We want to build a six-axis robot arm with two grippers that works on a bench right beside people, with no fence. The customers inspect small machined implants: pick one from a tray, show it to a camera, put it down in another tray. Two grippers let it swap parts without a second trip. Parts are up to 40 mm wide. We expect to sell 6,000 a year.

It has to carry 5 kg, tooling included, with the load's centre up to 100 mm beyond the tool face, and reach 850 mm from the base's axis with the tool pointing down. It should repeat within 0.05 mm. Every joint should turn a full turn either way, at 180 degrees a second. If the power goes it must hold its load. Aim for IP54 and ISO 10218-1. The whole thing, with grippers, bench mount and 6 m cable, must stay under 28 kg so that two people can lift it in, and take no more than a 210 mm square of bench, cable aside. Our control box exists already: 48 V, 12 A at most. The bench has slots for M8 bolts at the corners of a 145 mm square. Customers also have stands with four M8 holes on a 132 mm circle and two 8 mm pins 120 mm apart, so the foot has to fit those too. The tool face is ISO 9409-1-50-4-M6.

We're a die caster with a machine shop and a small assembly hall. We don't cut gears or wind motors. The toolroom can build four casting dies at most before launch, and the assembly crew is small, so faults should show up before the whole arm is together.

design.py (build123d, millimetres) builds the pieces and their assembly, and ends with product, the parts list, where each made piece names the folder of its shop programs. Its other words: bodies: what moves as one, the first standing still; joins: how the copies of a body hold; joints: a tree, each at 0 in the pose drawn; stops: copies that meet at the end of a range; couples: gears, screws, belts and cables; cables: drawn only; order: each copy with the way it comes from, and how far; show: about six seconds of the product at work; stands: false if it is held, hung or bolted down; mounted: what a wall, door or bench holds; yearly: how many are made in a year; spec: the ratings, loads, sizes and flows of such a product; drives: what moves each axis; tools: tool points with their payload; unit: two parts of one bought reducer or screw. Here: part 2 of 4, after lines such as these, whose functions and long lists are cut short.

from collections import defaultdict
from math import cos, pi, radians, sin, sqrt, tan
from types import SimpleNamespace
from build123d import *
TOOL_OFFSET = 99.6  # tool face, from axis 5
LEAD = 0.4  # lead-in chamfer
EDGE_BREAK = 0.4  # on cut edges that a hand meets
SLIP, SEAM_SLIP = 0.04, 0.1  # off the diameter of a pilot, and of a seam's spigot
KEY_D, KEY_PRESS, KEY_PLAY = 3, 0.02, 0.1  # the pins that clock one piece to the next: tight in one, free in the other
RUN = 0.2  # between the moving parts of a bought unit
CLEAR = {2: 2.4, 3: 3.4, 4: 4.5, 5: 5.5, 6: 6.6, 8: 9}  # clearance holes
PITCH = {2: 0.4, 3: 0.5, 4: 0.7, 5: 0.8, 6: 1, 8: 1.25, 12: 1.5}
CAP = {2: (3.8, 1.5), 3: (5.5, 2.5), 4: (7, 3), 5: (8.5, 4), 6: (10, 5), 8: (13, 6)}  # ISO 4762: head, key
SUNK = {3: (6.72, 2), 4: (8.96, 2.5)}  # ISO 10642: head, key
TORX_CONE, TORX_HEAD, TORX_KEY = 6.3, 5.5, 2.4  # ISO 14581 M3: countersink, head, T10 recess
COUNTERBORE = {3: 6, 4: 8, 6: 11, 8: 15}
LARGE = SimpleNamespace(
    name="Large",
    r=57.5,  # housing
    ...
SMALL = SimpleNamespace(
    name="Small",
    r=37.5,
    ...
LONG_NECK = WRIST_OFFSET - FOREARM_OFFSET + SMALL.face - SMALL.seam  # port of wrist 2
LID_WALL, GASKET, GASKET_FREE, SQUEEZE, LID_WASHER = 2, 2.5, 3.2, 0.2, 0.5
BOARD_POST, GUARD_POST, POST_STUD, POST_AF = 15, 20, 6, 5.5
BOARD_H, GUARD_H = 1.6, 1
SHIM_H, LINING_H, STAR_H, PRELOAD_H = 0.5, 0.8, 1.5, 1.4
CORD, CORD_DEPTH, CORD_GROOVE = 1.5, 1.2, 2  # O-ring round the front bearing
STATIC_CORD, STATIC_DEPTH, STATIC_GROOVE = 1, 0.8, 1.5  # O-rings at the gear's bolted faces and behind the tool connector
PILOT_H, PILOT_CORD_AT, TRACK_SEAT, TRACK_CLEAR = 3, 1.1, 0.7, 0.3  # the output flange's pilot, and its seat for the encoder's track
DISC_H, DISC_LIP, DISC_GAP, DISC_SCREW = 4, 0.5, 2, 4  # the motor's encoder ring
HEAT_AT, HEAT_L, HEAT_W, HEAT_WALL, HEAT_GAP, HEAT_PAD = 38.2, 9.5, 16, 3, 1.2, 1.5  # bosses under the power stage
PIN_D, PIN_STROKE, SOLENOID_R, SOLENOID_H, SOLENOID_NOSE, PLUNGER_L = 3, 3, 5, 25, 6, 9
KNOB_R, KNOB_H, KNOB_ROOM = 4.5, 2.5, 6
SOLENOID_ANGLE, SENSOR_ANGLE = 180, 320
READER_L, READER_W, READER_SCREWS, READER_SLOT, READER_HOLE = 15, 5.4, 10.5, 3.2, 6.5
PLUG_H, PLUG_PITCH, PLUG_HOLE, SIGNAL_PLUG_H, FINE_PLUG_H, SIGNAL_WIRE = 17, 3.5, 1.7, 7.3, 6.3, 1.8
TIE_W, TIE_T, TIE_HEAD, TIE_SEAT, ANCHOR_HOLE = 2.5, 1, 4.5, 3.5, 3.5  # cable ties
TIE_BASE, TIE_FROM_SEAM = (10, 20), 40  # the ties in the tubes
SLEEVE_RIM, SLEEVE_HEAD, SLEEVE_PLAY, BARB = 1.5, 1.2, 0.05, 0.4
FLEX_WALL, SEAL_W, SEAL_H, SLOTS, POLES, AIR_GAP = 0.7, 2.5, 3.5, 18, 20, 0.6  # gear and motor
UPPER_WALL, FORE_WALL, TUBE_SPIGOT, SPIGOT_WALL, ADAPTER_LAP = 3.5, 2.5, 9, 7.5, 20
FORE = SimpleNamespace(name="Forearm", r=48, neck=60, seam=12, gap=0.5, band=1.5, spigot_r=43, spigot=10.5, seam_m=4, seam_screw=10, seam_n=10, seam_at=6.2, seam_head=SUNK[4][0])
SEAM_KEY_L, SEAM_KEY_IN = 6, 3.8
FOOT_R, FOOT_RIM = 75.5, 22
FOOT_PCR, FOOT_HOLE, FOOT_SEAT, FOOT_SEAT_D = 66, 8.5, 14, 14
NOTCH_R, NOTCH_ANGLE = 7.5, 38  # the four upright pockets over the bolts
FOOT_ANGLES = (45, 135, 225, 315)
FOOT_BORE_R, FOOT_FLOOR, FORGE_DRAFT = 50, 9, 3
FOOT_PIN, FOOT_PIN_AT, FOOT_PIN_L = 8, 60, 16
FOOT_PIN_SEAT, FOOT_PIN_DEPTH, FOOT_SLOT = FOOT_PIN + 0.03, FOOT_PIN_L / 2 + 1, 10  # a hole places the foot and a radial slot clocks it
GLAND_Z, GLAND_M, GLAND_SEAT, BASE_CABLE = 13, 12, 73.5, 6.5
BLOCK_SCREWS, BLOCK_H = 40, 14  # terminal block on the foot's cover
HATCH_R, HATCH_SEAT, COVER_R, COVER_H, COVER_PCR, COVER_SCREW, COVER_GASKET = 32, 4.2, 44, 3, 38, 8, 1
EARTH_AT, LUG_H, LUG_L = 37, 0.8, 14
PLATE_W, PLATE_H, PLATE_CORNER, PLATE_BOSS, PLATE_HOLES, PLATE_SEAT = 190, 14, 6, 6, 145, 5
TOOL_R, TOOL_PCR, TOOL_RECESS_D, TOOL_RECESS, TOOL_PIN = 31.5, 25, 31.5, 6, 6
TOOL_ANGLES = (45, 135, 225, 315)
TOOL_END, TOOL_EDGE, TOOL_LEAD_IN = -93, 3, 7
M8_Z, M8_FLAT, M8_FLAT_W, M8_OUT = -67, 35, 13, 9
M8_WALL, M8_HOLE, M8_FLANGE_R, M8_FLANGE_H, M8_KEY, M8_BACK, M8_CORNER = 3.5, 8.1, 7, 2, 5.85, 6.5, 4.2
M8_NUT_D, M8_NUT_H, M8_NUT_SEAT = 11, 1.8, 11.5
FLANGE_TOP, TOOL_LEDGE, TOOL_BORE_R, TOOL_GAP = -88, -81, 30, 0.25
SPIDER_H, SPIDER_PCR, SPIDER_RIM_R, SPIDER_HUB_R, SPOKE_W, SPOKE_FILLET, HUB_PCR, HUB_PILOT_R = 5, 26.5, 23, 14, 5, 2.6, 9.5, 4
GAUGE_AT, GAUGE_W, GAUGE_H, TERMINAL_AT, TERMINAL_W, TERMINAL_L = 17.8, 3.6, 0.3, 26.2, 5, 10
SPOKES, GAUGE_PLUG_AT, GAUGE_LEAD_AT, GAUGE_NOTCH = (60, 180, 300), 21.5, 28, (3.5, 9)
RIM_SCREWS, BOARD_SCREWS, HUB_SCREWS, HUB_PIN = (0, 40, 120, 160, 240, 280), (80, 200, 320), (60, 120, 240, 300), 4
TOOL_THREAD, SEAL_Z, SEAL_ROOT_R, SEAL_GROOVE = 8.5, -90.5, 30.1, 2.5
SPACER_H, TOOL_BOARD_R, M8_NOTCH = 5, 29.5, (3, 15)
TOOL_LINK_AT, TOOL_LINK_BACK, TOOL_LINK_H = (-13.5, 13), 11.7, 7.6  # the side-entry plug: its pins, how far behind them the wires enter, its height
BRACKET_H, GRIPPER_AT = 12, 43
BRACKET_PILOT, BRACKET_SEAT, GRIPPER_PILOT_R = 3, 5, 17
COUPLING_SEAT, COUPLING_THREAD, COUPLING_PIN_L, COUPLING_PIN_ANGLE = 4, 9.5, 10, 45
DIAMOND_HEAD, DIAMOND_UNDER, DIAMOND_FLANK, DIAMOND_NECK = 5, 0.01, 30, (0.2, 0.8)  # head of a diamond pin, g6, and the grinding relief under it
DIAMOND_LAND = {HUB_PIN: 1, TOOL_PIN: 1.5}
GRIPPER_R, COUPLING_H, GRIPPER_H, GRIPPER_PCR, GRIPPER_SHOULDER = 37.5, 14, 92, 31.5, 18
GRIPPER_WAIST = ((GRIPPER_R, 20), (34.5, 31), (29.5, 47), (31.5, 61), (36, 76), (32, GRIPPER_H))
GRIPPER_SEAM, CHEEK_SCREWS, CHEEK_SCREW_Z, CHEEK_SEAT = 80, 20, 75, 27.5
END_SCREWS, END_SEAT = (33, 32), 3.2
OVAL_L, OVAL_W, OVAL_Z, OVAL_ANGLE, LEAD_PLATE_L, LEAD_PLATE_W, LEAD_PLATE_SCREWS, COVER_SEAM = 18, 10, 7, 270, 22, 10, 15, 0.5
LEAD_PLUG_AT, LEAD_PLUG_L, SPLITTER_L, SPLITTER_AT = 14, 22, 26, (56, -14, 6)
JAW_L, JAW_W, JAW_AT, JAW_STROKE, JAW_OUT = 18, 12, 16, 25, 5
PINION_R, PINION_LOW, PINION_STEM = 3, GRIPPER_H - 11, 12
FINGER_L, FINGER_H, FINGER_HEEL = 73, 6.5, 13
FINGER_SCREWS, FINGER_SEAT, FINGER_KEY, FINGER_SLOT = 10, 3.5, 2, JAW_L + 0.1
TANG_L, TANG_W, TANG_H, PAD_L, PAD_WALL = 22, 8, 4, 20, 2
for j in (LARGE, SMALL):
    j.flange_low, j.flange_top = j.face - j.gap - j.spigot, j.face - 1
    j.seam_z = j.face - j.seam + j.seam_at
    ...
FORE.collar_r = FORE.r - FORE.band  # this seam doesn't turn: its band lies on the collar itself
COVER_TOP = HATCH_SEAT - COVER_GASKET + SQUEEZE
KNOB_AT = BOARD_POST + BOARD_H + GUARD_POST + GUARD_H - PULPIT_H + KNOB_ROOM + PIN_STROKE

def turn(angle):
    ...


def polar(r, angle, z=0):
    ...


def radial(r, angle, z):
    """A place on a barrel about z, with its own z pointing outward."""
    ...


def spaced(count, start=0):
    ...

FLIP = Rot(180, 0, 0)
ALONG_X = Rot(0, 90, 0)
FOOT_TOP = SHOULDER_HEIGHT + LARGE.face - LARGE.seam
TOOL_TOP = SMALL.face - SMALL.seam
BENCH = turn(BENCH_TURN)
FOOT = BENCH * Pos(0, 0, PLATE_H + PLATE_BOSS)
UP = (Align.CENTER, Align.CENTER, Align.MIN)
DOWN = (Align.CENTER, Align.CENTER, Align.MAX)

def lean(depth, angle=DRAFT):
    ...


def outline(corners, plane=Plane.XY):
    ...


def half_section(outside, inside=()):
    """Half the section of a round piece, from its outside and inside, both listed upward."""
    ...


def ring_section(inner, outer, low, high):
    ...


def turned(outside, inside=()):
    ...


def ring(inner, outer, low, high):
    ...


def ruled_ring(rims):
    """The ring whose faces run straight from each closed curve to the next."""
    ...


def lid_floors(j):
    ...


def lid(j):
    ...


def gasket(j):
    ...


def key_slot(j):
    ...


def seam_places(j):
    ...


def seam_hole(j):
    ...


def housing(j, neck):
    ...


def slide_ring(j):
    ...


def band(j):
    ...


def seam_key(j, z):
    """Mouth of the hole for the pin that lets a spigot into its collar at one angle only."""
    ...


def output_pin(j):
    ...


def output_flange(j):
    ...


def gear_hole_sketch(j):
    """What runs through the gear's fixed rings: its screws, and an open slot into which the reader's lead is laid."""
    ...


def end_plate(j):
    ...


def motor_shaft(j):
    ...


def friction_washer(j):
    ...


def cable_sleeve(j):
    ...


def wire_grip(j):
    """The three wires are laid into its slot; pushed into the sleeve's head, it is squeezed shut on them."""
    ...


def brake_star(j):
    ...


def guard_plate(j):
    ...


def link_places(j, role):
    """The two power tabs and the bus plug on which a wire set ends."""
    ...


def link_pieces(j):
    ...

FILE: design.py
def drive_board(j):
    with BuildPart() as board:
        with BuildSketch():
            Circle(j.board_r)
            for angle, width in ((0, 15), (j.motor_angle, 11), (j.reader_angle, 5)):  # notches for the leads
                with Locations(turn(angle) * Pos(j.board_r, 0)):
                    RectangleRounded(6.4, width, 1, mode=Mode.SUBTRACT)
        extrude(amount=BOARD_H)
        Hole(j.sleeve_r + 1)
        with Locations(*[polar(j.post_r, angle) for angle in j.post_angles]):
            Hole(1.6)
        with Locations(polar(j.pin_at, SOLENOID_ANGLE)):
            Hole(SOLENOID_R + 0.5)
        with Locations(turn(j.motor_angle) * Pos(j.plug_r, 0)):
            with GridLocations(0, PLUG_PITCH, 1, 3):
                Hole(PLUG_HOLE / 2)
    return board.part


# ================================================================ foot and bench plate
def foot_section():
    j = LARGE
    end = FOOT_TOP + j.seam - j.gap
    seat = end - j.spigot
    outside = [(0, 0), (FOOT_R, 0, 0.5), (FOOT_R, FOOT_RIM, -20), (j.r, FOOT_TOP), (j.collar_r, FOOT_TOP), (j.collar_r, end, 0.2)]
    inside = [(0, FOOT_FLOOR), (FOOT_BORE_R - lean(seat - FOOT_FLOOR, FORGE_DRAFT), FOOT_FLOOR, -5), (FOOT_BORE_R, seat), (j.spigot_r, seat), (j.spigot_r, end, LEAD)]
    return outside, inside


def notch_corners():
    apex = FOOT_PCR - NOTCH_R / sin(radians(NOTCH_ANGLE))
    half = lean(FOOT_R + 5 - apex, NOTCH_ANGLE)
    return [(apex, 0, -NOTCH_R), (FOOT_R + 5, -half), (FOOT_R + 5, half)]


def hatch_section():
    """The opening in the foot's floor and the recess for its cover, listed upward."""
    return [(COVER_R + 0.3, 0), (COVER_R + 0.3, HATCH_SEAT), (HATCH_R, HATCH_SEAT), (HATCH_R, FOOT_FLOOR + 1)]


def make_foot():
    with BuildPart() as foot:
        revolve(half_section(*foot_section()), Axis.Z)
        for angle in FOOT_ANGLES:
            extrude(outline(notch_corners(), Plane(turn(angle) * Pos(0, 0, FOOT_RIM))), FOOT_TOP, dir=(0, 0, 1), mode=Mode.SUBTRACT)
        with Locations(*[polar(FOOT_PCR, angle, FOOT_RIM) for angle in FOOT_ANGLES]):
            CounterBoreHole(FOOT_HOLE / 2, FOOT_SEAT_D / 2, FOOT_RIM - FOOT_SEAT)
        with Locations((0, FOOT_PIN_AT)):
            Hole(FOOT_PIN_SEAT / 2, FOOT_PIN_DEPTH)
        with BuildSketch(Plane(Pos(0, -FOOT_PIN_AT))):
            SlotOverall(FOOT_SLOT, FOOT_PIN_SEAT, rotation=90)
        extrude(amount=FOOT_PIN_DEPTH, mode=Mode.SUBTRACT)
        with Locations(*[Pos(0, 0, FOOT_TOP) * place for place in seam_places(LARGE)]):
            add(seam_hole(LARGE), mode=Mode.SUBTRACT)
        with Locations(radial(GLAND_SEAT, 0, GLAND_Z)):
            Cylinder(9, 5, align=UP, mode=Mode.SUBTRACT)
            Hole(GLAND_M / 2, 11)
            Hole((GLAND_M - PITCH[GLAND_M]) / 2, 14)
            Hole(3.75, 35)
        with Locations((0, 0, FOOT_TOP)):
            add(key_slot(LARGE), mode=Mode.SUBTRACT)
        revolve(half_section([(0, 0), *hatch_section(), (0, FOOT_FLOOR + 1)]), Axis.Z, mode=Mode.SUBTRACT)
        with Locations(*[polar(COVER_PCR, angle, FOOT_FLOOR) for angle in FOOT_ANGLES]):
            Hole(1.5, FOOT_FLOOR)
        with Locations((-EARTH_AT, 0, FOOT_FLOOR)):
            Hole(2, FOOT_FLOOR)
    return foot.part


def cover_screws():
    return [turn(angle) * Pos(COVER_PCR, 0) * FLIP for angle in FOOT_ANGLES]


def make_foot_cover():
    """It carries the terminal block, which comes out with it on the wires' slack."""
    with BuildPart() as cover:
        Cylinder(COVER_R, COVER_H, align=UP)
        with Locations(*cover_screws()):
            CounterSinkHole(CLEAR[3] / 2, SUNK[3][0] / 2, counter_sink_angle=90)
        with GridLocations(0, BLOCK_SCREWS, 1, 2):
            Hole(1.5)
    return cover.part


def make_foot_gasket():
    with BuildPart() as seal:
        Cylinder(COVER_R, COVER_GASKET, align=UP)
        Hole(HATCH_R)
        with PolarLocations(COVER_PCR, len(FOOT_ANGLES), FOOT_ANGLES[0]):
            Hole(CLEAR[3] / 2)
    return seal.part


def make_bench_plate():
    with BuildPart() as plate:
        Box(PLATE_W, PLATE_W, PLATE_H, align=UP)
        chamfer(plate.edges().filter_by(Axis.Z), PLATE_CORNER)
        chamfer(plate.edges().filter_by(Plane.XY), EDGE_BREAK)
        Cylinder(FOOT_R, PLATE_H + PLATE_BOSS, align=UP)
        with Locations((0, 0, PLATE_H)):
            with GridLocations(PLATE_HOLES, PLATE_HOLES, 2, 2):
                CounterBoreHole(CLEAR[8] / 2, COUNTERBORE[8] / 2, PLATE_H - PLATE_SEAT)
                CounterSinkHole(COUNTERBORE[8] / 2, COUNTERBORE[8] / 2 + EDGE_BREAK, PLATE_H - PLATE_SEAT, 90)
        with Locations(*[polar(FOOT_PCR, angle) for angle in FOOT_ANGLES]):
            Hole(4)
        with Locations(*[(0, side * FOOT_PIN_AT, PLATE_H + PLATE_BOSS) for side in (-1, 1)]):
            Hole(FOOT_PIN / 2 - 0.01, FOOT_PIN_L / 2)
    return plate.part


# ================================================================ tool flange and tooling
def tool_housing_section():
    j = SMALL
    end, bore = TOOL_TOP + j.seam - j.gap, TOOL_R + TOOL_GAP
    outside = [(j.r, TOOL_END, TOOL_EDGE), (j.r, TOOL_TOP, 0.2), (j.collar_r, TOOL_TOP), (j.collar_r, end, 0.2)]
    inside = [
        (bore, TOOL_END, 0.6), (bore, FLANGE_TOP + 0.5), (SPIDER_RIM_R, FLANGE_TOP + 0.5), (SPIDER_RIM_R, TOOL_LEDGE), (TOOL_BORE_R, TOOL_LEDGE),
        (TOOL_BORE_R, end - j.spigot, LEAD), (j.spigot_r, end - j.spigot), (j.spigot_r, end, LEAD),
    ]
    return outside, inside


def connector_pocket():
    """The flat seat inside the wall: where it lies, half its width, and the height of the ledge on which the connector's flat rests."""
    return M8_FLAT - M8_WALL, M8_FLANGE_R + 0.2, M8_Z - M8_KEY - KEY_PLAY / 2


def make_tool_housing():
    seat, half, ledge = connector_pocket()
    with BuildPart() as case:
        revolve(half_section(*tool_housing_section()), Axis.Z)
        with Locations(*[Pos(0, 0, TOOL_TOP) * place for place in seam_places(SMALL)]):
            add(seam_hole(SMALL), mode=Mode.SUBTRACT)
        with Locations(*[polar(SPIDER_PCR, angle, TOOL_LEDGE) for angle in RIM_SCREWS + BOARD_SCREWS]):
            Hole(1.5, TOOL_LEDGE - FLANGE_TOP)
        with Locations(radial(M8_FLAT, 0, M8_Z)):
            Box(M8_FLAT_W, SMALL.r, 3, align=UP, mode=Mode.SUBTRACT)
            Hole(M8_HOLE / 2, M8_BACK)
            Hole(M8_NUT_SEAT / 2, M8_NUT_H)
        with BuildSketch(Plane(Pos(seat, 0, ledge))):
            RectangleRounded(3 * M8_CORNER, 2 * (half + M8_CORNER), M8_CORNER, align=(Align.MAX, Align.CENTER))
        extrude(amount=TOOL_TOP - ledge, mode=Mode.SUBTRACT)
        with Locations((0, 0, TOOL_TOP)):
            add(key_slot(SMALL), mode=Mode.SUBTRACT)
    return case.part


def spider_windows():
    with BuildSketch() as windows:
        Circle(SPIDER_RIM_R)
        Circle(SPIDER_HUB_R, mode=Mode.SUBTRACT)
        with PolarLocations(SPIDER_RIM_R, len(SPOKES), SPOKES[0]):
            Rectangle(SPIDER_RIM_R, SPOKE_W, mode=Mode.SUBTRACT)
        fillet(windows.vertices(), SPOKE_FILLET)
    return windows.sketch


def make_sensor_spider():
    with BuildPart() as spider:
        Cylinder(TOOL_BORE_R - SLIP / 2, SPIDER_H, align=UP)
        chamfer(spider.edges().filter_by(GeomType.CIRCLE), LEAD)
        extrude(spider_windows(), SPIDER_H, mode=Mode.SUBTRACT)
        Hole(HUB_PILOT_R)
        with Locations(*[polar(SPIDER_PCR, angle) for angle in RIM_SCREWS + BOARD_SCREWS]):
            Hole(CLEAR[3] / 2)
        with Locations(*[polar(HUB_PCR, angle) for angle in HUB_SCREWS]):
            Hole(CLEAR[4] / 2)
        with Locations((HUB_PCR, 0)):
            Hole(HUB_PIN / 2 + 0.015)
    return spider.part


def tool_flange_section():
    pilot, floor = HUB_PILOT_R - SLIP / 2, TOOL_RECESS - TOOL_OFFSET
    outside = [(TOOL_R - 0.01, -TOOL_OFFSET, 0.5), (TOOL_R - 0.01, FLANGE_TOP, 0.3), (SPIDER_HUB_R, FLANGE_TOP), (SPIDER_HUB_R, TOOL_LEDGE, 0.3), (pilot, TOOL_LEDGE), (pilot, TOOL_LEDGE + 3, LEAD), (0, TOOL_LEDGE + 3)]
    return outside, [(TOOL_RECESS_D / 2, -TOOL_OFFSET, 0.5), (TOOL_RECESS_D / 2, floor), (0, floor)]


def make_tool_flange():
    with BuildPart() as flange:
        revolve(half_section(*tool_flange_section()), Axis.Z)
        revolve(ring_section(SEAL_ROOT_R, TOOL_R, SEAL_Z - SEAL_GROOVE / 2, SEAL_Z + SEAL_GROOVE / 2), Axis.Z, mode=Mode.SUBTRACT)
        with Locations(*[Pos(polar(TOOL_PCR, angle, -TOOL_OFFSET)) * FLIP for angle in TOOL_ANGLES]):
            CounterSinkHole(3, TOOL_LEAD_IN / 2, TOOL_THREAD, 90)
        with Locations(Pos(TOOL_PCR, 0, -TOOL_OFFSET) * FLIP):
            CounterSinkHole(TOOL_PIN / 2 + 0.01, TOOL_LEAD_IN / 2, TOOL_RECESS, 90)
        with Locations(*[polar(HUB_PCR, angle, TOOL_LEDGE) for angle in HUB_SCREWS]):
            Hole(2, 8)
        with Locations((HUB_PCR, 0, TOOL_LEDGE)):
            Hole(HUB_PIN / 2 - 0.01, SPIDER_H)
    return flange.part


def coupling_screws():
    return [(x, y + side * GRIPPER_AT) for side in (-1, 1) for x, y, _ in (polar(TOOL_PCR, angle) for angle in spaced(4))]


def coupling_pins():
    x, y, _ = polar(TOOL_PCR, COUPLING_PIN_ANGLE)
    return [(x, side * (GRIPPER_AT + y)) for side in (-1, 1)]


def make_dual_bracket():
    """It repeats the face of ISO 9409-1-50-4-M6 for each gripper: recess, pin and four threads."""
    with BuildPart() as bracket:
        with BuildSketch():
            SlotCenterToCenter(2 * GRIPPER_AT, 2 * GRIPPER_R, rotation=90)
        extrude(amount=BRACKET_H)
        Cylinder((TOOL_RECESS_D - SLIP) / 2, BRACKET_PILOT, align=DOWN)
        chamfer(bracket.faces().sort_by(Axis.Z)[0].edges(), LEAD)
        with Locations(*[polar(TOOL_PCR, angle, BRACKET_H) for angle in TOOL_ANGLES]):
            CounterBoreHole(CLEAR[6] / 2, COUNTERBORE[6] / 2, BRACKET_H - BRACKET_SEAT)
        with Locations((TOOL_PCR, 0)):
            Hole(TOOL_PIN / 2 - 0.01)
        with Locations((0, 0, BRACKET_H)):
            with GridLocations(0, 2 * GRIPPER_AT, 1, 2):
                Hole(TOOL_RECESS_D / 2, BRACKET_PILOT + 0.5)
            with Locations(*coupling_screws()):
                Hole(3, COUPLING_THREAD)
            with Locations(*coupling_pins()):
                Hole(TOOL_PIN / 2 - 0.01, COUPLING_PIN_L / 2)
    return bracket.part


def finger_corners():
    tip, half = FINGER_L - FINGER_HEEL, JAW_W / 2
    side = [(-FINGER_HEEL, half, 1), (tip - TANG_L - 4, half), (tip - TANG_L, TANG_W / 2, -4), (tip, TANG_W / 2, 1)]
    return [(x, -y, *size) for x, y, *size in side] + side[::-1]


def make_finger():
    with BuildPart() as finger:
        extrude(outline(finger_corners(), Plane.XY.offset(-FINGER_KEY)), FINGER_KEY + FINGER_H, dir=(0, 0, 1))
        Box(FINGER_SLOT, JAW_W, FINGER_KEY, align=DOWN, mode=Mode.SUBTRACT)  # keys it to the jaw
        with Locations((FINGER_L - FINGER_HEEL - TANG_L, 0, FINGER_H - TANG_H)):  # the tang lies on the tray's side, so that the pad is lowest
            Box(TANG_L, JAW_W, FINGER_H, align=(Align.MIN, Align.CENTER, Align.MAX), mode=Mode.SUBTRACT)
        with Locations(*[(side * FINGER_SCREWS / 2, 0, FINGER_H) for side in (-1, 1)]):
            CounterBoreHole(CLEAR[3] / 2, COUNTERBORE[3] / 2, FINGER_H - FINGER_SEAT)
    return finger.part


def make_finger_pad():
    """A rubber thimble, open at z = 0."""
    with BuildPart() as pad:
        with BuildSketch():
            RectangleRounded(TANG_H + 2 * PAD_WALL, TANG_W + 2 * PAD_WALL, 1.5)
        extrude(amount=PAD_L + PAD_WALL)
        fillet(pad.faces().sort_by(Axis.Z)[-1].edges(), 1)
        Box(TANG_H - SQUEEZE, TANG_W - SQUEEZE, PAD_L, align=UP, mode=Mode.SUBTRACT)
    return pad.part


# ================================================================ bought parts
def gear_race(j):
    """Height and half width of the row of crossed rollers."""
    return j.rim_low - 0.4 * j.ring_h, 0.18 * j.ring_h


def gear_outer_ring(j):
    z, half = gear_race(j)
    bore, seal = j.spline_r + RUN, j.spline_r + SEAL_W
    with BuildPart() as race:
        revolve(half_section([(j.gear_r, j.ring_low, LEAD), (j.gear_r, j.rim_low)], [(seal, j.ring_low), (seal, j.ring_low + SEAL_H), (bore, j.ring_low + SEAL_H), (bore, z - half), (bore + half, z), (bore, z + half), (bore, j.rim_low)]), Axis.Z)
        extrude(gear_hole_sketch(j), j.ring_h, mode=Mode.SUBTRACT)
        with Locations(*reader_screws(j, j.ring_low)):
            Hole(1, 5)
    return race.part


def circular_spline(j):
    z, half = gear_race(j)
    top, teeth = j.rim_low - 1.5, j.cam_low + j.cam_h
    outside = [(j.spline_r, j.flange_top, 0.3), (j.spline_r, z - half - 0.13), (j.spline_r + half + 0.13, z), (j.spline_r, z + half + 0.13), (j.spline_r, top)]
    inside = [(j.pilot_r, j.flange_top, LEAD), (j.pilot_r, j.hub_top + 0.5), (j.pitch_r + RUN / 2, j.hub_top + 0.5), (j.pitch_r + RUN / 2, teeth), (j.pilot_r, teeth), (j.pilot_r, top)]
    with BuildPart() as spline:
        revolve(half_section(outside, inside), Axis.Z)
        with Locations(*[polar(j.out_pcr, angle, j.flange_top) for angle in spaced(j.out_n)]):
            Hole(j.gear_m / 2, 2 * j.gear_m)
        with Locations(output_pin(j)):
            Hole((KEY_D + KEY_PLAY) / 2, j.gear_pin / 2 + 1)
    return spline.part


def flexspline(j):
    low, teeth, bore, rim = j.cam_low - 0.5, j.cam_low + j.cam_h + 1, j.pitch_r - FLEX_WALL, j.hat_rim_r
    with BuildPart() as hat:
        revolve(half_section([(j.pitch_r, low), (j.pitch_r, teeth), (bore + 0.35, teeth + 1), (bore + 0.35, j.rim_low), (j.gear_r, j.rim_low), (j.gear_r, j.plate_low), (rim, j.plate_low), (rim, j.rim_low + 0.5), (bore, j.rim_low + 0.5), (bore, low)]), Axis.Z)
        extrude(gear_hole_sketch(j), j.ledge - j.ring_low, mode=Mode.SUBTRACT)
        with Locations(polar(j.gear_pcr, j.pin_angle, j.plate_low)):
            Hole((KEY_D + KEY_PLAY) / 2)
    return hat.part


def wave_generator(j):
    top, outer = j.cam_low + j.cam_h, j.pitch_r - FLEX_WALL - RUN / 2
    balls = (outer - 1.2, outer - 0.6 * j.cam_h)
    with BuildPart() as cam:
        revolve(half_section([(outer, j.cam_low, 0.3), (outer, top, 0.3)], [(j.cam_r, j.cam_low), (j.cam_r, top, 0.5)]), Axis.Z)
        for z in (j.cam_low, top):  # the flexible ball bearing's gap
            revolve(ring_section(*balls[::-1], z - 1, z + 1), Axis.Z, mode=Mode.SUBTRACT)
    return cam.part


def gear_seal(j):
    """Its lip presses on the turning ring."""
    low, top, heel = j.ring_low + 0.2, j.ring_low + SEAL_H, j.spline_r + 0.6
    return turned([(j.spline_r + SEAL_W, low), (j.spline_r + SEAL_W, top)], [(heel, low), (j.spline_r - 2 * SQUEEZE, low + 0.8), (j.spline_r - 2 * SQUEEZE, low + 1.8), (heel, top)])


def shaft_seal(j):
    """Its rubber rim is tight in the end plate; its lip faces the grease and presses on the ground journal."""
    rim, lip, top = j.shaft_seal_r + 0.05, j.journal_r - 0.15, j.shaft_seal_h
    return turned([(lip, 0.6), (lip + 0.6, 0.4), (lip + 1.4, top - 1), (rim - 1, top - 1), (rim - 1, 0), (rim, 0, 0.3), (rim, top), (lip + 1, top)])


def snap_ring(outer, width, height):
    """A flat open ring without lugs."""
    with BuildPart() as clip:
        revolve(ring_section(outer - width, outer, 0, height), Axis.Z, 340)
    return clip.part


def o_ring(r, cord=STATIC_CORD):
    with BuildPart() as seal:
        Torus(r, cord / 2)
    return seal.part


def bearing_o_ring(j):
    return o_ring(j.race_r - 0.25 + CORD / 2, CORD)


def pilot_o_ring(j):
    return o_ring(j.pilot_r - STATIC_DEPTH / 2)


def bearing_ring(j, outer):
    split = j.journal_r + 0.32 * (j.race_r - j.journal_r)
    r, edge = (split + 0.04, j.race_r) if outer else (split, j.journal_r)
    return turned([(edge, 0, 0.3), (edge, j.race_h, 0.3)], [(r, 0), (r, j.race_h / 2 - 1), (r + 1, j.race_h / 2), (r, j.race_h / 2 + 1), (r, j.race_h)])


def stator(j):
    with BuildPart() as stack:
        revolve(half_section([(j.stator_r, j.stack_low), (j.stator_r, j.stack_top, 0.3)], [(j.air_r, j.stack_low), (j.air_r, j.stack_top)]), Axis.Z)
        with Locations((0, 0, j.stack_low)):
            with PolarLocations(j.air_r, SLOTS):
                Box(2.4, 1.2, j.stack_h, align=UP, mode=Mode.SUBTRACT)
    return stack.part


def windings(j):
    inner, outer = j.air_r + 1.3, j.stator_r - j.stator_rim - 0.3
    with BuildPart() as coils:
        for root, tip in ((j.stack_low, j.stack_low - j.coil_h), (j.stack_top, j.stack_top + j.coil_h)):
            revolve(half_section([(outer, root), (outer, tip, 1)], [(inner, root), (inner, tip, 1)]), Axis.Z)
            with Locations((0, 0, tip)):
                with PolarLocations(j.air_r, SLOTS):
                    Box(j.stator_r, 0.8, 1.5 * j.coil_h, mode=Mode.SUBTRACT)
    return coils.part


def rotor(j):
    with BuildPart() as magnets:
        revolve(ring_section(j.rotor_r, j.air_r - AIR_GAP, j.stack_low - 1, j.stack_top + 1), Axis.Z)
        for z in (j.stack_low - 1, j.stack_top + 1):  # the hub is a web between bore and yoke
            revolve(ring_section(j.rotor_r + 2, 0.76 * j.air_r, z - 0.45 * j.stack_h, z + 0.45 * j.stack_h), Axis.Z, mode=Mode.SUBTRACT)
        with PolarLocations(j.air_r - AIR_GAP, POLES):
            Box(3, 0.5, 4 * j.r, mode=Mode.SUBTRACT)
    return magnets.part


def shim(j):
    return ring(j.brake_r + 0.05, j.shim_r, 0, SHIM_H)


def wave_washer(inner, outer, height, strip):
    """Three waves, whose crests press on what lies below and above."""
    swing = (height - strip) / 2
    rims = [
        Edge.make_spline([Vector(polar(r, angle, z + swing + (swing + 0.15) * cos(radians(3 * angle)))) for angle in spaced(24)], periodic=True, parameters=list(range(25)))
        for r, z in ((inner, 0), (outer, 0), (outer, strip), (inner, strip))
    ]
    with BuildPart() as washer:
        add(ruled_ring(rims))
    return washer.part


def wave_spring(j):
    return wave_washer(j.brake_r + 0.2, j.shim_r - 0.4, j.spring_h, j.spring_strip)


def preload_washer(j):
    return wave_washer(j.race_r - 2.5, j.race_r - 0.3, PRELOAD_H, j.preload_strip)


def make_heat_pad():
    with BuildPart() as pad:
        Box(HEAT_L, HEAT_W, HEAT_PAD, align=UP)
    return pad.part


def circlip(j):
    with BuildPart() as clip:
        with BuildSketch():
            with Locations((-0.5, 0)):
                Circle(j.brake_r + 1.8)
            with Locations((j.brake_r + 1.6, 2.6), (j.brake_r + 1.6, -2.6)):
                Circle(1.9)
                Circle(0.85, mode=Mode.SUBTRACT)
            Circle(j.groove_r, mode=Mode.SUBTRACT)
            Rectangle(j.r, 1.6, align=(Align.MIN, Align.CENTER), mode=Mode.SUBTRACT)
        extrude(amount=j.clip_h)
    return clip.part


def disc_screw(j):
    """The head of the set screw, whose tip bears on a flat of the shaft; heights are from the shaft's end."""
    return radial(j.flat_r + DISC_SCREW, 180, DISC_LIP - DISC_H / 2)


def encoder_ring(j):
    """Its lip sits on the shaft's end, its magnetic track looks up at the board."""
    low = DISC_LIP - DISC_H
    with BuildPart() as disc:
        revolve(half_section([(j.encoder_r, low), (j.encoder_r, DISC_LIP)], [(j.brake_r, low, 0.3), (j.brake_r, 0), (j.bore_r, 0), (j.bore_r, DISC_LIP)]), Axis.Z)
        with Locations(disc_screw(j)):
            Hole(1, DISC_SCREW)
    return disc.part


def output_track(j):
    """It clears the gear's turning ring and comes off with the pinned output flange, which uncovers the screws of gear and reader."""
    return turned([(j.spigot_r - 0.5, j.track_low), (j.spigot_r - 0.5, j.face)], [(j.track_r, j.track_low, 0.2), (j.track_r, j.face, 0.2)])


def reader_screws(j, z):
    return [turn(j.reader_angle) * Pos(j.reader_r, side * READER_SCREWS / 2, z) * FLIP for side in (-1, 1)]


def output_reader(j):
    with BuildPart() as reader:
        Box(READER_W, READER_L, 1, align=DOWN)
        Box(READER_W, 6, j.gear_m, align=DOWN)
        with GridLocations(0, READER_SCREWS, 1, 2):
            Hole(CLEAR[2] / 2)
    return reader.part


def make_encoder_sensor():
    with BuildPart() as sensor:
        Box(5, 6.4, 1.2, align=DOWN)
    return sensor.part


def make_solenoid():
    """Its M5 nose is screwed through the housing's pulpit, and guides the pin down to just over the star."""
    room = PIN_STROKE + PLUNGER_L
    return turned(
        [(2.5, -SOLENOID_NOSE, LEAD), (2.5, 0), (SOLENOID_R, 0), (SOLENOID_R, SOLENOID_H, 0.5)],
        [(PIN_D / 2 + 0.05, -SOLENOID_NOSE), (PIN_D / 2 + 0.05, 2), (2.55, 2), (2.55, 2 + room), (1.05, 2 + room), (1.05, SOLENOID_H)],
    )


def make_brake_pin():
    """The solenoid's plunger, drawn pulled in; its tail carries a knob over the guard plate, to free the brake by hand."""
    tip, low, tail = -SOLENOID_NOSE, 2 + PIN_STROKE, KNOB_AT + KNOB_H
    return turned([(0, tip), (PIN_D / 2, tip, 0.15), (PIN_D / 2, low), (2.5, low), (2.5, low + PLUNGER_L), (1, low + PLUNGER_L), (1, tail), (0, tail)])


def tab(width):
    """A flat tab on the board with its sleeved receptacle pushed on; its width lies along y."""
    with BuildPart() as pair:
        Box(0.8, width, 3, align=UP)
        with Locations((0, 0, 3)):
            Box(2.8, width + 1.4, 8, align=UP)
            Cylinder(1.3, PLUG_H - 3, align=UP)
    return pair.part


def plug(poles, pitch, ends, depth, height):
    """A keyed header with its latched plug in it; the row of poles lies along y."""
    width = (poles - 1) * pitch + ends
    with BuildPart() as pair:
        Box(depth, width, 0.65 * height, align=UP)
        Box(depth - 1, width - 1, height, align=UP)
        with Locations((depth / 2, 0, 0.4 * height)):
            Box(1.6, 2.4, 0.5 * height, align=UP)
    return pair.part


def cable_tie(j):
    """Its head, and its strap drawn tight round three wires that run along x."""
    with BuildPart() as tie:
        Box(TIE_HEAD, TIE_HEAD, TIE_SEAT, align=UP)
        with BuildSketch(Plane.YZ):
            with Locations((0, TIE_SEAT + j.wire / 2)):
                SlotCenterToCenter(2 * j.lane, j.wire + 2 * TIE_T)
                SlotCenterToCenter(2 * j.lane, j.wire, mode=Mode.SUBTRACT)
        extrude(amount=TIE_W / 2, both=True)
    return tie.part


def anchor_tie(j):
    """Its slit arrowhead snaps through the guard plate."""
    stem = ANCHOR_HOLE / 2 - 0.05
    with BuildPart() as tie:
        revolve(half_section([(0, -GUARD_H - 3), (stem - 0.5, -GUARD_H - 3), (stem + BARB, -GUARD_H), (stem, -GUARD_H), (stem, 0), (ANCHOR_HOLE, 0), (ANCHOR_HOLE, TIE_T), (0, TIE_T)]), Axis.Z)
        Box(1.2, 2 * ANCHOR_HOLE, GUARD_H + 3, align=DOWN, mode=Mode.SUBTRACT)
        add(cable_tie(j))
    return tie.part


def make_tube_tie():
    """Its base is bonded to the bore of a tube, to which it bends."""
    r = SMALL.r - FORE_WALL
    with BuildPart() as tie:
        with BuildSketch(Plane.YZ):
            Rectangle(TIE_BASE[0], 1.5 * TIE_T, align=(Align.CENTER, Align.MIN))
        extrude(amount=TIE_BASE[1] / 2, both=True)
        add(cable_tie(LARGE))
        with Locations(Pos(0, 0, r) * ALONG_X * turn(90)):
            Cylinder(r, 2 * TIE_BASE[1], mode=Mode.INTERSECT)
    return tie.part


def post(length):
    with BuildPart() as standoff:
        with BuildSketch():
            RegularPolygon(POST_AF / 2, 6, major_radius=False, rotation=30)
        extrude(amount=length)
        Cylinder(1.5, POST_STUD, align=DOWN)
        with Locations((0, 0, length)):
            Hole(1.5, min(POST_STUD, length - 1.5))
    return standoff.part


def screw(d, length, head, top, key):
    with BuildPart() as bolt:
        revolve(half_section([(0, -length), (d / 2, -length, 0.1 * d), *head, (0, top)]), Axis.Z)
        with BuildSketch(Plane.XY.offset(top)):
            RegularPolygon(key / 2, 6, major_radius=False)
        extrude(amount=-0.44 * d, mode=Mode.SUBTRACT)
    return bolt.part


def cap_screw(d, length):
    head, key = CAP[d]
    return screw(d, length, [(d / 2, 0), (head / 2, 0), (head / 2, d, 0.1 * d)], d, key)


def sunk_screw(d, length):
    head, key = SUNK[d]
    return screw(d, length, [(d / 2, (d - head) / 2), (head / 2, 0)], 0, key)


def make_small_seam_screw():
    d = SMALL.seam_m
    return screw(d, SMALL.seam_screw, [(d / 2, (d - TORX_CONE) / 2), (TORX_HEAD / 2, (TORX_HEAD - TORX_CONE) / 2), (TORX_HEAD / 2, 0)], 0, TORX_KEY)


def make_lid_screw():
    return screw(3, 6, [(1.5, 0), (2.85, 0), (2.85, 0.3), (2.3, 1), (1.3, 1.65)], 1.65, 2)

def dowel(d, length):
    return turned([(0, 0), (d / 2, 0, 0.1 * d), (d / 2, length, 0.1 * d), (0, length)])


def diamond_pin(d, length):
    """Its two lands clock a piece that a pilot centres; along x, toward the pilot, it is relieved."""
    shank, r, half, middle = d / 2, (d - DIAMOND_UNDER) / 2, DIAMOND_LAND[d] / 2, length - DIAMOND_HEAD
    neck, head = shank - DIAMOND_NECK[0], middle + DIAMOND_NECK[1]
    ridge = half + lean(sqrt(r**2 - half**2), DIAMOND_FLANK)
    tip = ridge / tan(radians(DIAMOND_FLANK))
    with BuildPart() as pin:
        revolve(half_section([(0, 0), (shank, 0, LEAD), (shank, middle), (neck, middle), (neck, head), (r, head), (r, length, 2 * LEAD), (0, length)]), Axis.Z)
        with BuildSketch(Plane.XY.offset(middle)):
            Circle(d)
            Polygon((ridge, 0), (0, tip), (-ridge, 0), (0, -tip), mode=Mode.SUBTRACT)
        extrude(amount=DIAMOND_HEAD, mode=Mode.SUBTRACT)
    return pin.part


def make_disc_screw():
    return screw(2, DISC_SCREW, [(1, 0)], 0, 0.9)


def make_earth_lug():
    with BuildPart() as lug:
        Cylinder(4, LUG_H, align=UP)
        Box(LUG_L, 3, LUG_H, align=(Align.MIN, Align.CENTER, Align.MIN))
        with Locations(Pos(LUG_L, 0, 2.2) * ALONG_X):
            Cylinder(2, 7, align=DOWN)
        Hole(2.15)
    return lug.part


def make_cable_gland():
    with BuildPart() as gland:
        revolve(half_section([(GLAND_M / 2, -8), (GLAND_M / 2, 5), (7.5, 5), (7.5, 14), (5, 22)], [(BASE_CABLE / 2 + 0.1, -8), (BASE_CABLE / 2 + 0.1, 22)]), Axis.Z)
        with BuildSketch():
            RegularPolygon(7.5, 6, major_radius=False)
            Circle(5, mode=Mode.SUBTRACT)
        extrude(amount=3.5)
    return gland.part


def make_terminal_block():
    with BuildPart() as block:
        Box(12, BLOCK_SCREWS + 8, 3, align=UP)
        Box(12, BLOCK_SCREWS - 8, BLOCK_H, align=UP)
        with GridLocations(0, BLOCK_SCREWS, 1, 2):
            Hole(CLEAR[3] / 2)
    return block.part


def make_tool_board():
    with BuildPart() as board:
        with BuildSketch():
            Circle(TOOL_BOARD_R)
            for angle, (depth, width) in ((0, M8_NOTCH), *((angle, GAUGE_NOTCH) for angle in SPOKES)):  # it passes the connector and the gauges' plugs
                with Locations(turn(angle) * Pos(TOOL_BOARD_R, 0)):
                    RectangleRounded(2 * depth, width, 1, mode=Mode.SUBTRACT)
        extrude(amount=BOARD_H)
        with Locations(*[polar(SPIDER_PCR, angle) for angle in BOARD_SCREWS]):
            Hole(1.6)
    return board.part


def make_strain_gauge():
    with BuildPart() as gauge:
        Box(GAUGE_W, GAUGE_W, GAUGE_H, align=UP)
    return gauge.part


def make_gauge_terminal():
    """The four gauges of a spoke are wired to it on the bench, and so is the ribbon to their plug."""
    with BuildPart() as strip:
        Box(TERMINAL_W, TERMINAL_L, GAUGE_H, align=UP)
    return strip.part


def make_flange_seal():
    return o_ring(31, 2)


def make_tool_link_plug():
    """A side-entry header over its pins, with its latched plug; the wires enter from +x."""
    with BuildPart() as pair:
        with Locations((-3.4, 0, 0)):
            Box(12.6, 15, TOOL_LINK_H - 1.2, align=(Align.MIN, Align.CENTER, Align.MIN))
        with Locations((TOOL_LINK_BACK, 0, 1)):
            Box(6, 13.8, TOOL_LINK_H - 2.6, align=(Align.MAX, Align.CENTER, Align.MIN))
            Box(8, 5, TOOL_LINK_H - 1, align=(Align.MAX, Align.CENTER, Align.MIN))
    return pair.part


def make_tool_connector():
    """Fitted from inside. The flat of its flange rests on the housing's ledge, which clocks its key and takes the torque of both nuts."""
    back, floor = -M8_WALL - M8_FLANGE_H, -M8_WALL - STATIC_DEPTH
    groove = [(4 + STATIC_GROOVE, -M8_WALL), (4 + STATIC_GROOVE, floor), (4, floor)]
    with BuildPart() as shell:
        revolve(half_section([(0, -M8_BACK), (3.5, -M8_BACK), (3.5, back), (M8_FLANGE_R, back), (M8_FLANGE_R, -M8_WALL, 0.3), *groove, (4, M8_OUT, LEAD), (2.8, M8_OUT), (2.8, 3), (0, 3)]), Axis.Z)
        with Locations((M8_KEY, 0, 0)):
            Box(M8_FLANGE_R, 2 * M8_FLANGE_R, 2 * M8_BACK, align=(Align.MIN, Align.CENTER, Align.CENTER), mode=Mode.SUBTRACT)
        with Locations((0, 0, 3), *[polar(1.7, angle, 3) for angle in spaced(8)[1:]]):  # eight pins and the key
            Cylinder(0.3, 4, align=UP)
        with Locations((2.6, 0, 3)):
            Box(1, 0.9, 5, align=UP)
    return shell.part


def make_connector_nut():
    """It lies flush in the flat, and takes a pin driver."""
    with BuildPart() as nut:
        revolve(ring_section(4, M8_NUT_D / 2, -M8_NUT_H, 0), Axis.Z)
        with PolarLocations(M8_NUT_D / 2, 2, 90):
            Box(1.4, 1.2, 2 * M8_NUT_H, mode=Mode.SUBTRACT)
    return nut.part


def make_tool_lead_plug():
    """An angled M8 plug whose lead leaves along x."""
    with BuildPart() as angled:
        revolve(half_section([(4, 3), (5, 3), (5, 11), (4.5, 11), (4.5, 20, -2), (0, 20), (0, M8_OUT), (4, M8_OUT)]), Axis.Z)
        with Locations(*[turn(angle) * Pos(5, 0, 3) * turn(45) for angle in spaced(20, 9)]):  # the knurl of its nut
            Box(0.5, 0.5, 5, align=UP, mode=Mode.SUBTRACT)
        with Locations(Pos(0, 0, LEAD_PLUG_AT) * ALONG_X):
            Cone(4, 2.8, LEAD_PLUG_L, align=UP)
    return angled.part


def make_splitter():
    return turned([(0, 0), (6, 0, -2), (6, SPLITTER_L - 6), (3, SPLITTER_L), (0, SPLITTER_L)])


def cover_seam(length, width, angle, z):
    """The line round an oval cover that lies flush in a gripper's barrel."""
    with BuildPart() as seam:
        with BuildSketch(Plane(radial(GRIPPER_R, angle, z))):
            SlotOverall(length, width, rotation=90)
            SlotOverall(length - 2 * COVER_SEAM, width - 2 * COVER_SEAM, rotation=90, mode=Mode.SUBTRACT)
        extrude(amount=width / 2, both=True)
        Cylinder(GRIPPER_R - COVER_SEAM, GRIPPER_H, mode=Mode.SUBTRACT)
    return seam.part


def make_coupling():
    with BuildPart() as coupling:
        Cylinder(GRIPPER_R, COUPLING_H, align=UP)
        chamfer(coupling.edges().filter_by(GeomType.CIRCLE), 0.5)
        Cylinder((TOOL_RECESS_D - SLIP) / 2, BRACKET_PILOT, align=DOWN)
        chamfer(coupling.faces().sort_by(Axis.Z)[0].edges(), LEAD)
        with Locations(*[polar(TOOL_PCR, side * COUPLING_PIN_ANGLE) for side in (-1, 1)]):
            Hole(TOOL_PIN / 2 + 0.01, COUPLING_PIN_L / 2 + 1)
        with Locations((0, 0, COUPLING_H)):
            Hole(GRIPPER_PILOT_R, 3)
        with Locations(*[polar(TOOL_PCR, angle, COUPLING_H) for angle in spaced(4)]):
            CounterBoreHole(CLEAR[6] / 2, COUNTERBORE[6] / 2, COUPLING_H - COUPLING_SEAT)
        with Locations(*[polar(GRIPPER_PCR, angle, COUPLING_H) for angle in TOOL_ANGLES]):
            Hole(2.5, 10)
        with Locations(radial(GRIPPER_R - 1, 0, COUPLING_H / 2)):  # the lead's grommet
            Cone(4, 3, 5, align=UP)
        add(cover_seam(LEAD_PLATE_L, LEAD_PLATE_W, 0, COUPLING_H / 2), mode=Mode.SUBTRACT)
        with Locations(radial(GRIPPER_R - 3.2, 0, COUPLING_H / 2)):  # two sunk screws hold the plate round it
            with GridLocations(0, LEAD_PLATE_SCREWS, 1, 2):
                Cylinder(2.2, 5, align=UP, mode=Mode.SUBTRACT)
                add(cap_screw(2, 3))
    return coupling.part


def gripper_skin(inset=0):
    """The waisted body with its two sloping cheeks, so much inside the outer face."""
    with BuildPart() as skin:
        with BuildSketch(Plane.XZ):
            with BuildLine():
                waist = Spline(*[(r - inset, z) for r, z in GRIPPER_WAIST], tangents=((0, 1), (-0.5, 1)))
                Polyline(waist @ 1, (0, GRIPPER_H), (0, -2.5), (GRIPPER_PILOT_R - 0.03, -2.5), (GRIPPER_PILOT_R - 0.03, 0), (GRIPPER_R, 0), waist @ 0)
            make_face()
        revolve(axis=Axis.Z)
        cheek = [(19, GRIPPER_H + 1), (29, GRIPPER_H - 8, -12), (32, GRIPPER_H - 45), (40, GRIPPER_H - 45), (40, GRIPPER_H + 1)]
        for side in (-1, 1):
            extrude(outline([(side * (x - inset), *rest) for x, *rest in cheek], Plane.XZ), 50, both=True, mode=Mode.SUBTRACT)
    return skin.part


def make_gripper():
    with BuildPart() as seam:  # round the end cap
        with Locations((0, 0, GRIPPER_SEAM)):
            Cylinder(GRIPPER_R + 1, 0.5)
        add(gripper_skin(0.4), mode=Mode.SUBTRACT)
    with BuildPart() as case:
        add(gripper_skin())
        add(seam.part, mode=Mode.SUBTRACT)
        with Locations(*[radial(CHEEK_SEAT, angle, CHEEK_SCREW_Z) for angle in (0, 180)]):  # two sunk screws in each cheek
            with GridLocations(0, CHEEK_SCREWS, 1, 2):
                Cylinder(2.2, 5, align=UP, mode=Mode.SUBTRACT)
                add(cap_screw(2, 4))
        with Locations((0, 0, GRIPPER_H - END_SEAT)):  # four hold the end cap
            with GridLocations(*END_SCREWS, 2, 2):
                Cylinder(COUNTERBORE[3] / 2, 5, align=UP, mode=Mode.SUBTRACT)
                add(cap_screw(3, 4))
        add(cover_seam(OVAL_L, OVAL_W, OVAL_ANGLE, OVAL_Z), mode=Mode.SUBTRACT)
        with BuildSketch(Plane.XY.offset(GRIPPER_SHOULDER)):
            with PolarLocations(GRIPPER_PCR + 5, 4, 45):
                SlotCenterToCenter(10, 10)
        extrude(amount=30, mode=Mode.SUBTRACT)
        with Locations(*[polar(GRIPPER_PCR, angle, GRIPPER_SHOULDER) for angle in TOOL_ANGLES]):
            Hole(CLEAR[5] / 2)
            Cylinder(4.6, GRIPPER_H, align=UP, mode=Mode.SUBTRACT)
        for side in (-1, 1):
            extrude(rack_section(side, 0.1), GRIPPER_R + 1, both=True, mode=Mode.SUBTRACT)
        add(gripper_pinion(0.05), mode=Mode.SUBTRACT)
    return case.part


def gripper_pinion(play=0):
    """It stands between the two racks; a collar on its stem keeps it in."""
    r, low, top = PINION_R + play, PINION_LOW - PINION_STEM - play, GRIPPER_H - 6 + play
    return turned([(0, low), (r, low), (r, low + 2 + 2 * play), (r - 1, low + 2 + 2 * play), (r - 1, PINION_LOW - play), (r, PINION_LOW - play), (r, top), (0, top)])


def rack_section(side=1, play=0, top=GRIPPER_H + 0.3):
    """One of the two racks, which slide side by side."""
    low, step = PINION_LOW - play, GRIPPER_H - 6 + play
    corners = [(PINION_R + 0.1 - play, low), (11 + play, low), (11 + play, step), (9 + play, step), (9 + play, top), (PINION_R + 0.1 - play, top)]
    return outline([(side * x, z) for x, z in corners], Plane.XZ)


def make_jaw():
    with BuildPart() as jaw:
        extrude(rack_section(), JAW_W / 2, dir=(0, 1, 0))
        extrude(rack_section(top=GRIPPER_H - 0.3), JAW_STROKE + JAW_W, dir=(0, -1, 0))
        with Locations((0, 0, GRIPPER_H + JAW_OUT)):
            Box(JAW_L, JAW_W, JAW_OUT - 0.3, align=DOWN)
            with GridLocations(FINGER_SCREWS, 0, 2, 1):
                Hole(1.5, JAW_OUT + 0.5)
    return jaw.part


# ================================================================ the made pieces that come in two or three sizes
def make_large_housing():
    return housing(LARGE, LARGE.neck)


def make_small_housing():
    return housing(SMALL, SMALL.neck)


def make_long_housing():
    return housing(SMALL, LONG_NECK)


def make_forearm_band():
    return band(FORE)


def make_large_lid():
    return lid(LARGE)


def make_small_lid():
    return lid(SMALL)


def make_large_gasket():
    return gasket(LARGE)


def make_small_gasket():
    return gasket(SMALL)


def make_large_band():
    return band(LARGE)


def make_small_band():
    return band(SMALL)


def make_large_slide_ring():
    return slide_ring(LARGE)


def make_small_slide_ring():
    return slide_ring(SMALL)


def make_large_output_flange():
    return output_flange(LARGE)


def make_small_output_flange():
    return output_flange(SMALL)


def make_large_end_plate():
    return end_plate(LARGE)


def make_small_end_plate():
    return end_plate(SMALL)


def make_large_motor_shaft():
    return motor_shaft(LARGE)


def make_small_motor_shaft():
    return motor_shaft(SMALL)


def make_large_cable_sleeve():
    return cable_sleeve(LARGE)


def make_small_cable_sleeve():
    return cable_sleeve(SMALL)


def make_large_wire_grip():
    return wire_grip(LARGE)


def make_small_wire_grip():
    return wire_grip(SMALL)


def make_large_brake_star():
    return brake_star(LARGE)


def make_small_brake_star():
    return brake_star(SMALL)


def make_large_friction_washer():
    return friction_washer(LARGE)


def make_small_friction_washer():
    return friction_washer(SMALL)


def make_large_guard_plate():
    return guard_plate(LARGE)


def make_small_guard_plate():
    return guard_plate(SMALL)


def make_large_drive_board():
    return drive_board(LARGE)


def make_small_drive_board():
    return drive_board(SMALL)


# ================================================================ where each copy stands
PLACES, BODIES, JOINS = defaultdict(list), defaultdict(list), []


def put(piece, body, *places):
    """Stands copies of a piece on a body, and gives their names."""
    names = [f"{piece}-{len(PLACES[piece]) + k + 1}" for k in range(len(places))]
    PLACES[piece] += places
    BODIES[body] += names
    return names


def join(how, copies, other):
    JOINS.extend([copy, other[0], how] for copy in copies)


def point(place, at=(0, 0, 0)):
    return [round(v, 3) for v in (place * Pos(*at)).position]


def way(place, along=(0, 0, 1)):
    return [round(v, 6) for v in (place * Pos(*along)).position - place.position]


def step(copies, place, travel):
    """Copies come in along the z of a place: from above it, or from below if travel is negative."""
    return {"put": copies, "from": way(place, (0, 0, 1 if travel > 0 else -1)), "travel": abs(travel)}


def step_round(copies, *moves):
    """Copies come in by several moves, each (place, travel along its z), listed from where they sit outward."""
    return {"put": copies, "path": [way(place, (0, 0, travel)) for place, travel in moves]}


def group(name, steps, place, travel):
    return [{"group": name, "steps": steps}, step(["@" + name], place, travel)]


def lift(z):
    return Pos(0, 0, z)


def round_about(place, r, angles, z, facing=Location()):
    return [place * turn(angle) * Pos(r, 0, z) * facing for angle in angles]


def key_pins(body, spigot, *mouths):
    """Presses a seam's key pin into a spigot, and gives the steps."""
    steps = [step(put("Key pin", body, mouth * lift(-SEAM_KEY_IN)), mouth, 10) for mouth in mouths]
    join("press", [s["put"][0] for s in steps], spigot)
    return steps


def tube_ties(body, tube, at, bore, start, end):
    """Bonds a cable tie inside each end of a tube, and gives the steps."""
    steps = []
    for z, out in ((start + TIE_FROM_SEAM, -1), (end - TIE_FROM_SEAM, 1)):
        place = at * Pos(-bore, 0, z) * ALONG_X * turn(180)
        steps.append(step_round(put("Tube tie", body, place), (place, 15), (at, out * 2 * TIE_FROM_SEAM)))
    join("glue", [s["put"][0] for s in steps], tube)
    return steps


def build_joint(name, j, at, case_body, out_body, out_angle, case_name=None, neck=None):
    """One joint module: its copies, joins and steps. out_angle clocks the output to its neighbour's collar."""
    m = SimpleNamespace(name=name, j=j, at=at, body=case_body, out=out_body, spin=f"{name} rotor", slip=f"{name} brake star", catch=f"{name} brake pin", neck=neck or j.neck)
    m.port = at * Pos(m.neck, 0, 0) * ALONG_X
    out, m.twist = at * turn(out_angle), (out_angle - j.shaft_plug[1] + 180) % 360 - 180

    def sized(piece, body, *places):
        return put(f"{j.name} {piece}", body, *(places or [out if body == m.out else at]))

    m.case = put(case_name or f"{j.name} housing", m.body, at)
    m.stator, coils, m.rotor = sized("stator", m.body), sized("windings", m.body), sized("rotor", m.spin)
    outer, m.flex, seal = sized("gear outer ring", m.body), sized("flexspline", m.body), sized("gear seal", m.body)
    m.spline, m.cam, shaft = sized("circular spline", m.out), sized("wave generator", m.spin), sized("motor shaft", m.spin)
    plate, flange = sized("end plate", m.body), sized("output flange", m.out)
    rear, front = (sized("bearing outer ring", body, at * lift(z)) + sized("bearing inner ring", m.spin, at * lift(z)) for body, z in ((m.body, j.race_low), (m.out, j.hub_top - j.race_h)))
    track, sleeve = sized("output track", m.out), sized("cable sleeve", m.out)
    grip = sized("wire grip", m.out, out * lift(j.sleeve_low))
    anchor = sized("anchor tie", m.body, *round_about(at, j.anchor_r, [j.shaft_plug[1]], j.guard + GUARD_H))
    guard = sized("guard plate", m.body, at * lift(j.guard))
    lip = sized("shaft seal", m.body, at * lift(j.boss_top - j.shaft_seal_h))
    plate_pin = sized("gear pin", m.body, *round_about(at, j.gear_pcr, [j.pin_angle], j.ledge - (j.plate_h + j.gear_pin) / 2))
    flange_pin = sized("gear pin", m.out, out * output_pin(j) * lift(-j.gear_pin / 2))
    pads = put("Heat pad", m.body, *round_about(at, HEAT_AT, j.heat_angles, j.board - HEAT_GAP))
    disc, board = sized("encoder ring", m.spin, at * lift(j.shaft_top)), sized("drive board", m.body, at * lift(j.board))
    sensor = put("Encoder sensor", m.body, *round_about(at, j.encoder_r - 2, [SENSOR_ANGLE], j.board))
    plugs = [put(PLUGS[role], m.body, *round_about(at, r, [angle], j.board_top))[0] for role, (r, angle) in j.plugs.items()]
    plugs += [put(piece, m.body, at * place)[0] for role in j.links for piece, place in zip(link_pieces(j), link_places(j, role))]
    m.star, m.washer = sized("brake star", m.slip, at * lift(j.star_low)), sized("friction washer", m.spin, at * lift(j.star_top))
    clip = sized("circlip", m.spin, at * lift(j.clip_low))
    (brake,) = round_about(at, j.pin_at, [SOLENOID_ANGLE], j.pulpit)
    m.solenoid, m.pin = put("Solenoid", m.body, brake), put("Brake pin", m.catch, brake)

    join("glue", m.stator + pads, m.case)
    join("glue", m.rotor, shaft)  # its seat is degreased first
    join("glue", track, flange)
    join("press", m.cam + rear[1:] + front[1:], shaft)
    join("glue", rear[:1], plate)  # retaining compound, against creep and oil
    join("snap", sleeve, flange)
    join("press", grip, sleeve)
    join("snap", anchor, guard)
    join("snap", clip, shaft)
    join("press", lip + plate_pin, plate)
    join("press", flange_pin, flange)
    join("solder", sensor + plugs, board)  # only the header is soldered; its plug latches in and comes out

    carrier = [
        {"put": plate},
        step(plate_pin, at, 20),
        step(rear, at, -20),
        step(sized("snap ring", m.body, at * lift(j.race_low - j.snap[2])), at, -20),
        step(sized("rim O-ring", m.body, at * lift(j.plate_low + STATIC_DEPTH / 2)), at, -20),  # grease keeps it in its groove
    ]
    gear = [
        {"put": outer + m.flex + seal + m.spline + m.cam},
        step(shaft, at, 60),
        step(front, at, -20),
        *group(f"{name} end plate", carrier, at, 80),  # pressed on by the bearing's inner ring, through the seal's bore
        step(lip, at, 70),
        step(m.rotor, at, 70),
        step(sized("output reader", m.body, *round_about(at, j.reader_r, [j.reader_angle], j.ring_low)), at, -20),
        step(put("Reader screw", m.body, *[at * place for place in reader_screws(j, j.ring_low - 1)]), at, -20),
    ]
    output = [
        {"put": flange},
        step(flange_pin, at, 20),
        step(track, at, 20),
        step(sized("pilot O-ring", m.out, out * lift(j.flange_top + PILOT_CORD_AT)), at, 20),
        *key_pins(m.out, flange, out * seam_key(j, j.seam_z)),
        step(sized("bearing O-ring", m.out, out * lift(j.cord_z)), at, 20),
        step(sleeve, at, -140),
        step(sized("preload washer", m.out, out * lift(j.hub_floor)), at, 130),
    ]
    m.steps = [
        {"put": m.case},
        step(m.stator + coils, at, -90),
        *group(f"{name} gear", gear, at, -110),
        step(sized("gear screw", m.body, *round_about(at, j.gear_pcr, j.gear_angles, j.ring_low, FLIP)), at, -50),
        *group(f"{name} output", output, at, -150),
        step(sized("output screw", m.out, *round_about(out, j.out_pcr, spaced(j.out_n), j.out_seat, FLIP)), at, -30),
        step(sized("friction washer", m.spin, at * lift(j.shim_low)), at, 70),  # washers and star are wiped with the shaft's oil
        step(m.star, at, 70),
        step(m.washer, at, 70),
        step(sized("wave spring", m.spin, at * lift(j.spring_low)), at, 70),
        step(sized("support washer", m.spin, at * lift(j.clip_low - SHIM_H)), at, 70),  # its thickness is picked at the slip test
        step(clip, at, 70),  # spread with pliers, with the spring held down
        step(disc, at, 70),
        step(put("Disc screw", m.spin, at * lift(j.shaft_top) * disc_screw(j)), at * disc_screw(j), 8),
        step(m.solenoid + m.pin, at, 60),
        *(step([pad], at, 60) for pad in pads),
        step(put(f"Post {BOARD_POST}", m.body, *round_about(at, j.post_r, j.post_angles, j.deck)), at, 70),
        *group(f"{name} board", [{"put": board}, step(sensor, at, -10), step(plugs, at, 20)], at, 70),
        step(put(f"Post {GUARD_POST}", m.body, *round_about(at, j.post_r, j.post_angles, j.board_top)), at, 60),
        step(guard, at, 40),
        step(anchor, at, 20),
        step(grip, at, -20),  # once the wire set is threaded up the sleeve
        step(put("Brake knob", m.catch, brake * lift(KNOB_AT)), at, 20),  # screwed on flush with the pin's tail, where its thread lock sets
        step([put(f"Post {length}", m.body, *round_about(at, j.post_r, [angle], j.guard + GUARD_H))[0] for angle, length in zip(j.post_angles, j.top_posts)], at, 40),
    ]
    m.closing = [
        step(sized("gasket", m.body), at, 70),
        step(sized("lid", m.body), at, 70),
        *(step(put(piece, m.body, *[at * Pos(polar(j.post_r, angle, floor + z)) for angle, floor in lid_floors(j)]), at, 20) for piece, z in (("Lid washer", 0), ("Lid screw", LID_WASHER))),
    ]
    return m


def close_seam(j, body, port):
    """The radial screws of a collar, then its slide ring and band."""
    screws = "Small seam screw" if j is SMALL else "Large seam screw"
    steps = [step(put(screws, body, port * place), port * place, 15) for place in seam_places(j)]
    if j is not FORE:
        steps.append({"put": put(f"{j.name} slide ring", body, port), "in_place": "wound"})
    return steps + [{"put": put(f"{j.name} band", body, port), "in_place": "opened"}]  # a closed ring, parked on the housing beforehand and pushed over the seam


def build_base():
    plate, foot = put("Bench plate", "foot", BENCH), put("Foot", "foot", FOOT)
    pins = put("Foot pin", "foot", *round_about(FOOT, FOOT_PIN_AT, (90, 270), -FOOT_PIN_L / 2))
    cover, block, earth = FOOT * lift(COVER_TOP - COVER_H), FOOT * lift(COVER_TOP), FOOT * Pos(-EARTH_AT, 0, FOOT_FLOOR)
    gland = FOOT * radial(GLAND_SEAT, 0, GLAND_Z)
    join("press", pins, plate)
    hatch = [
        {"put": put("Foot cover", "foot", cover)},
        step(put("Terminal block", "foot", block), FOOT, 20),
        step(put("Block screw", "foot", *round_about(block, BLOCK_SCREWS / 2, (90, 270), 3)), FOOT, 20),
        step(put("Foot gasket", "foot", block * lift(-SQUEEZE / 2)), FOOT, 20),
    ]
    wired = [
        {"put": foot},
        step(put("Cable gland", "foot", gland), gland, 20),
        step(put("Earth lug", "foot", earth), FOOT, 110),
        step(put("Earth screw", "foot", earth * lift(LUG_H)), FOOT, 110),
        *group("foot cover", hatch, FOOT, -30),
        step(put("Cover screw", "foot", *[cover * place for place in cover_screws()]), FOOT, -20),
    ]
    return [{"put": plate}, step(pins, FOOT, 20), *group("wired foot", wired, FOOT, 30), step(put("Foot bolt", "foot", *round_about(FOOT, FOOT_PCR, FOOT_ANGLES, FOOT_SEAT)), FOOT, 120)]


def gauge_places():
    """A shear gauge on each face of a spoke, at mid-span: the flanks' pair reads its axial force, the upper and lower pair its force round the axis."""
    middle = Pos(GAUGE_AT, 0, TOOL_LEDGE + SPIDER_H / 2)
    return [middle * Rot(angle, 0, 0) * lift((SPOKE_W if angle % 180 else SPIDER_H) / 2) for angle in spaced(4)]
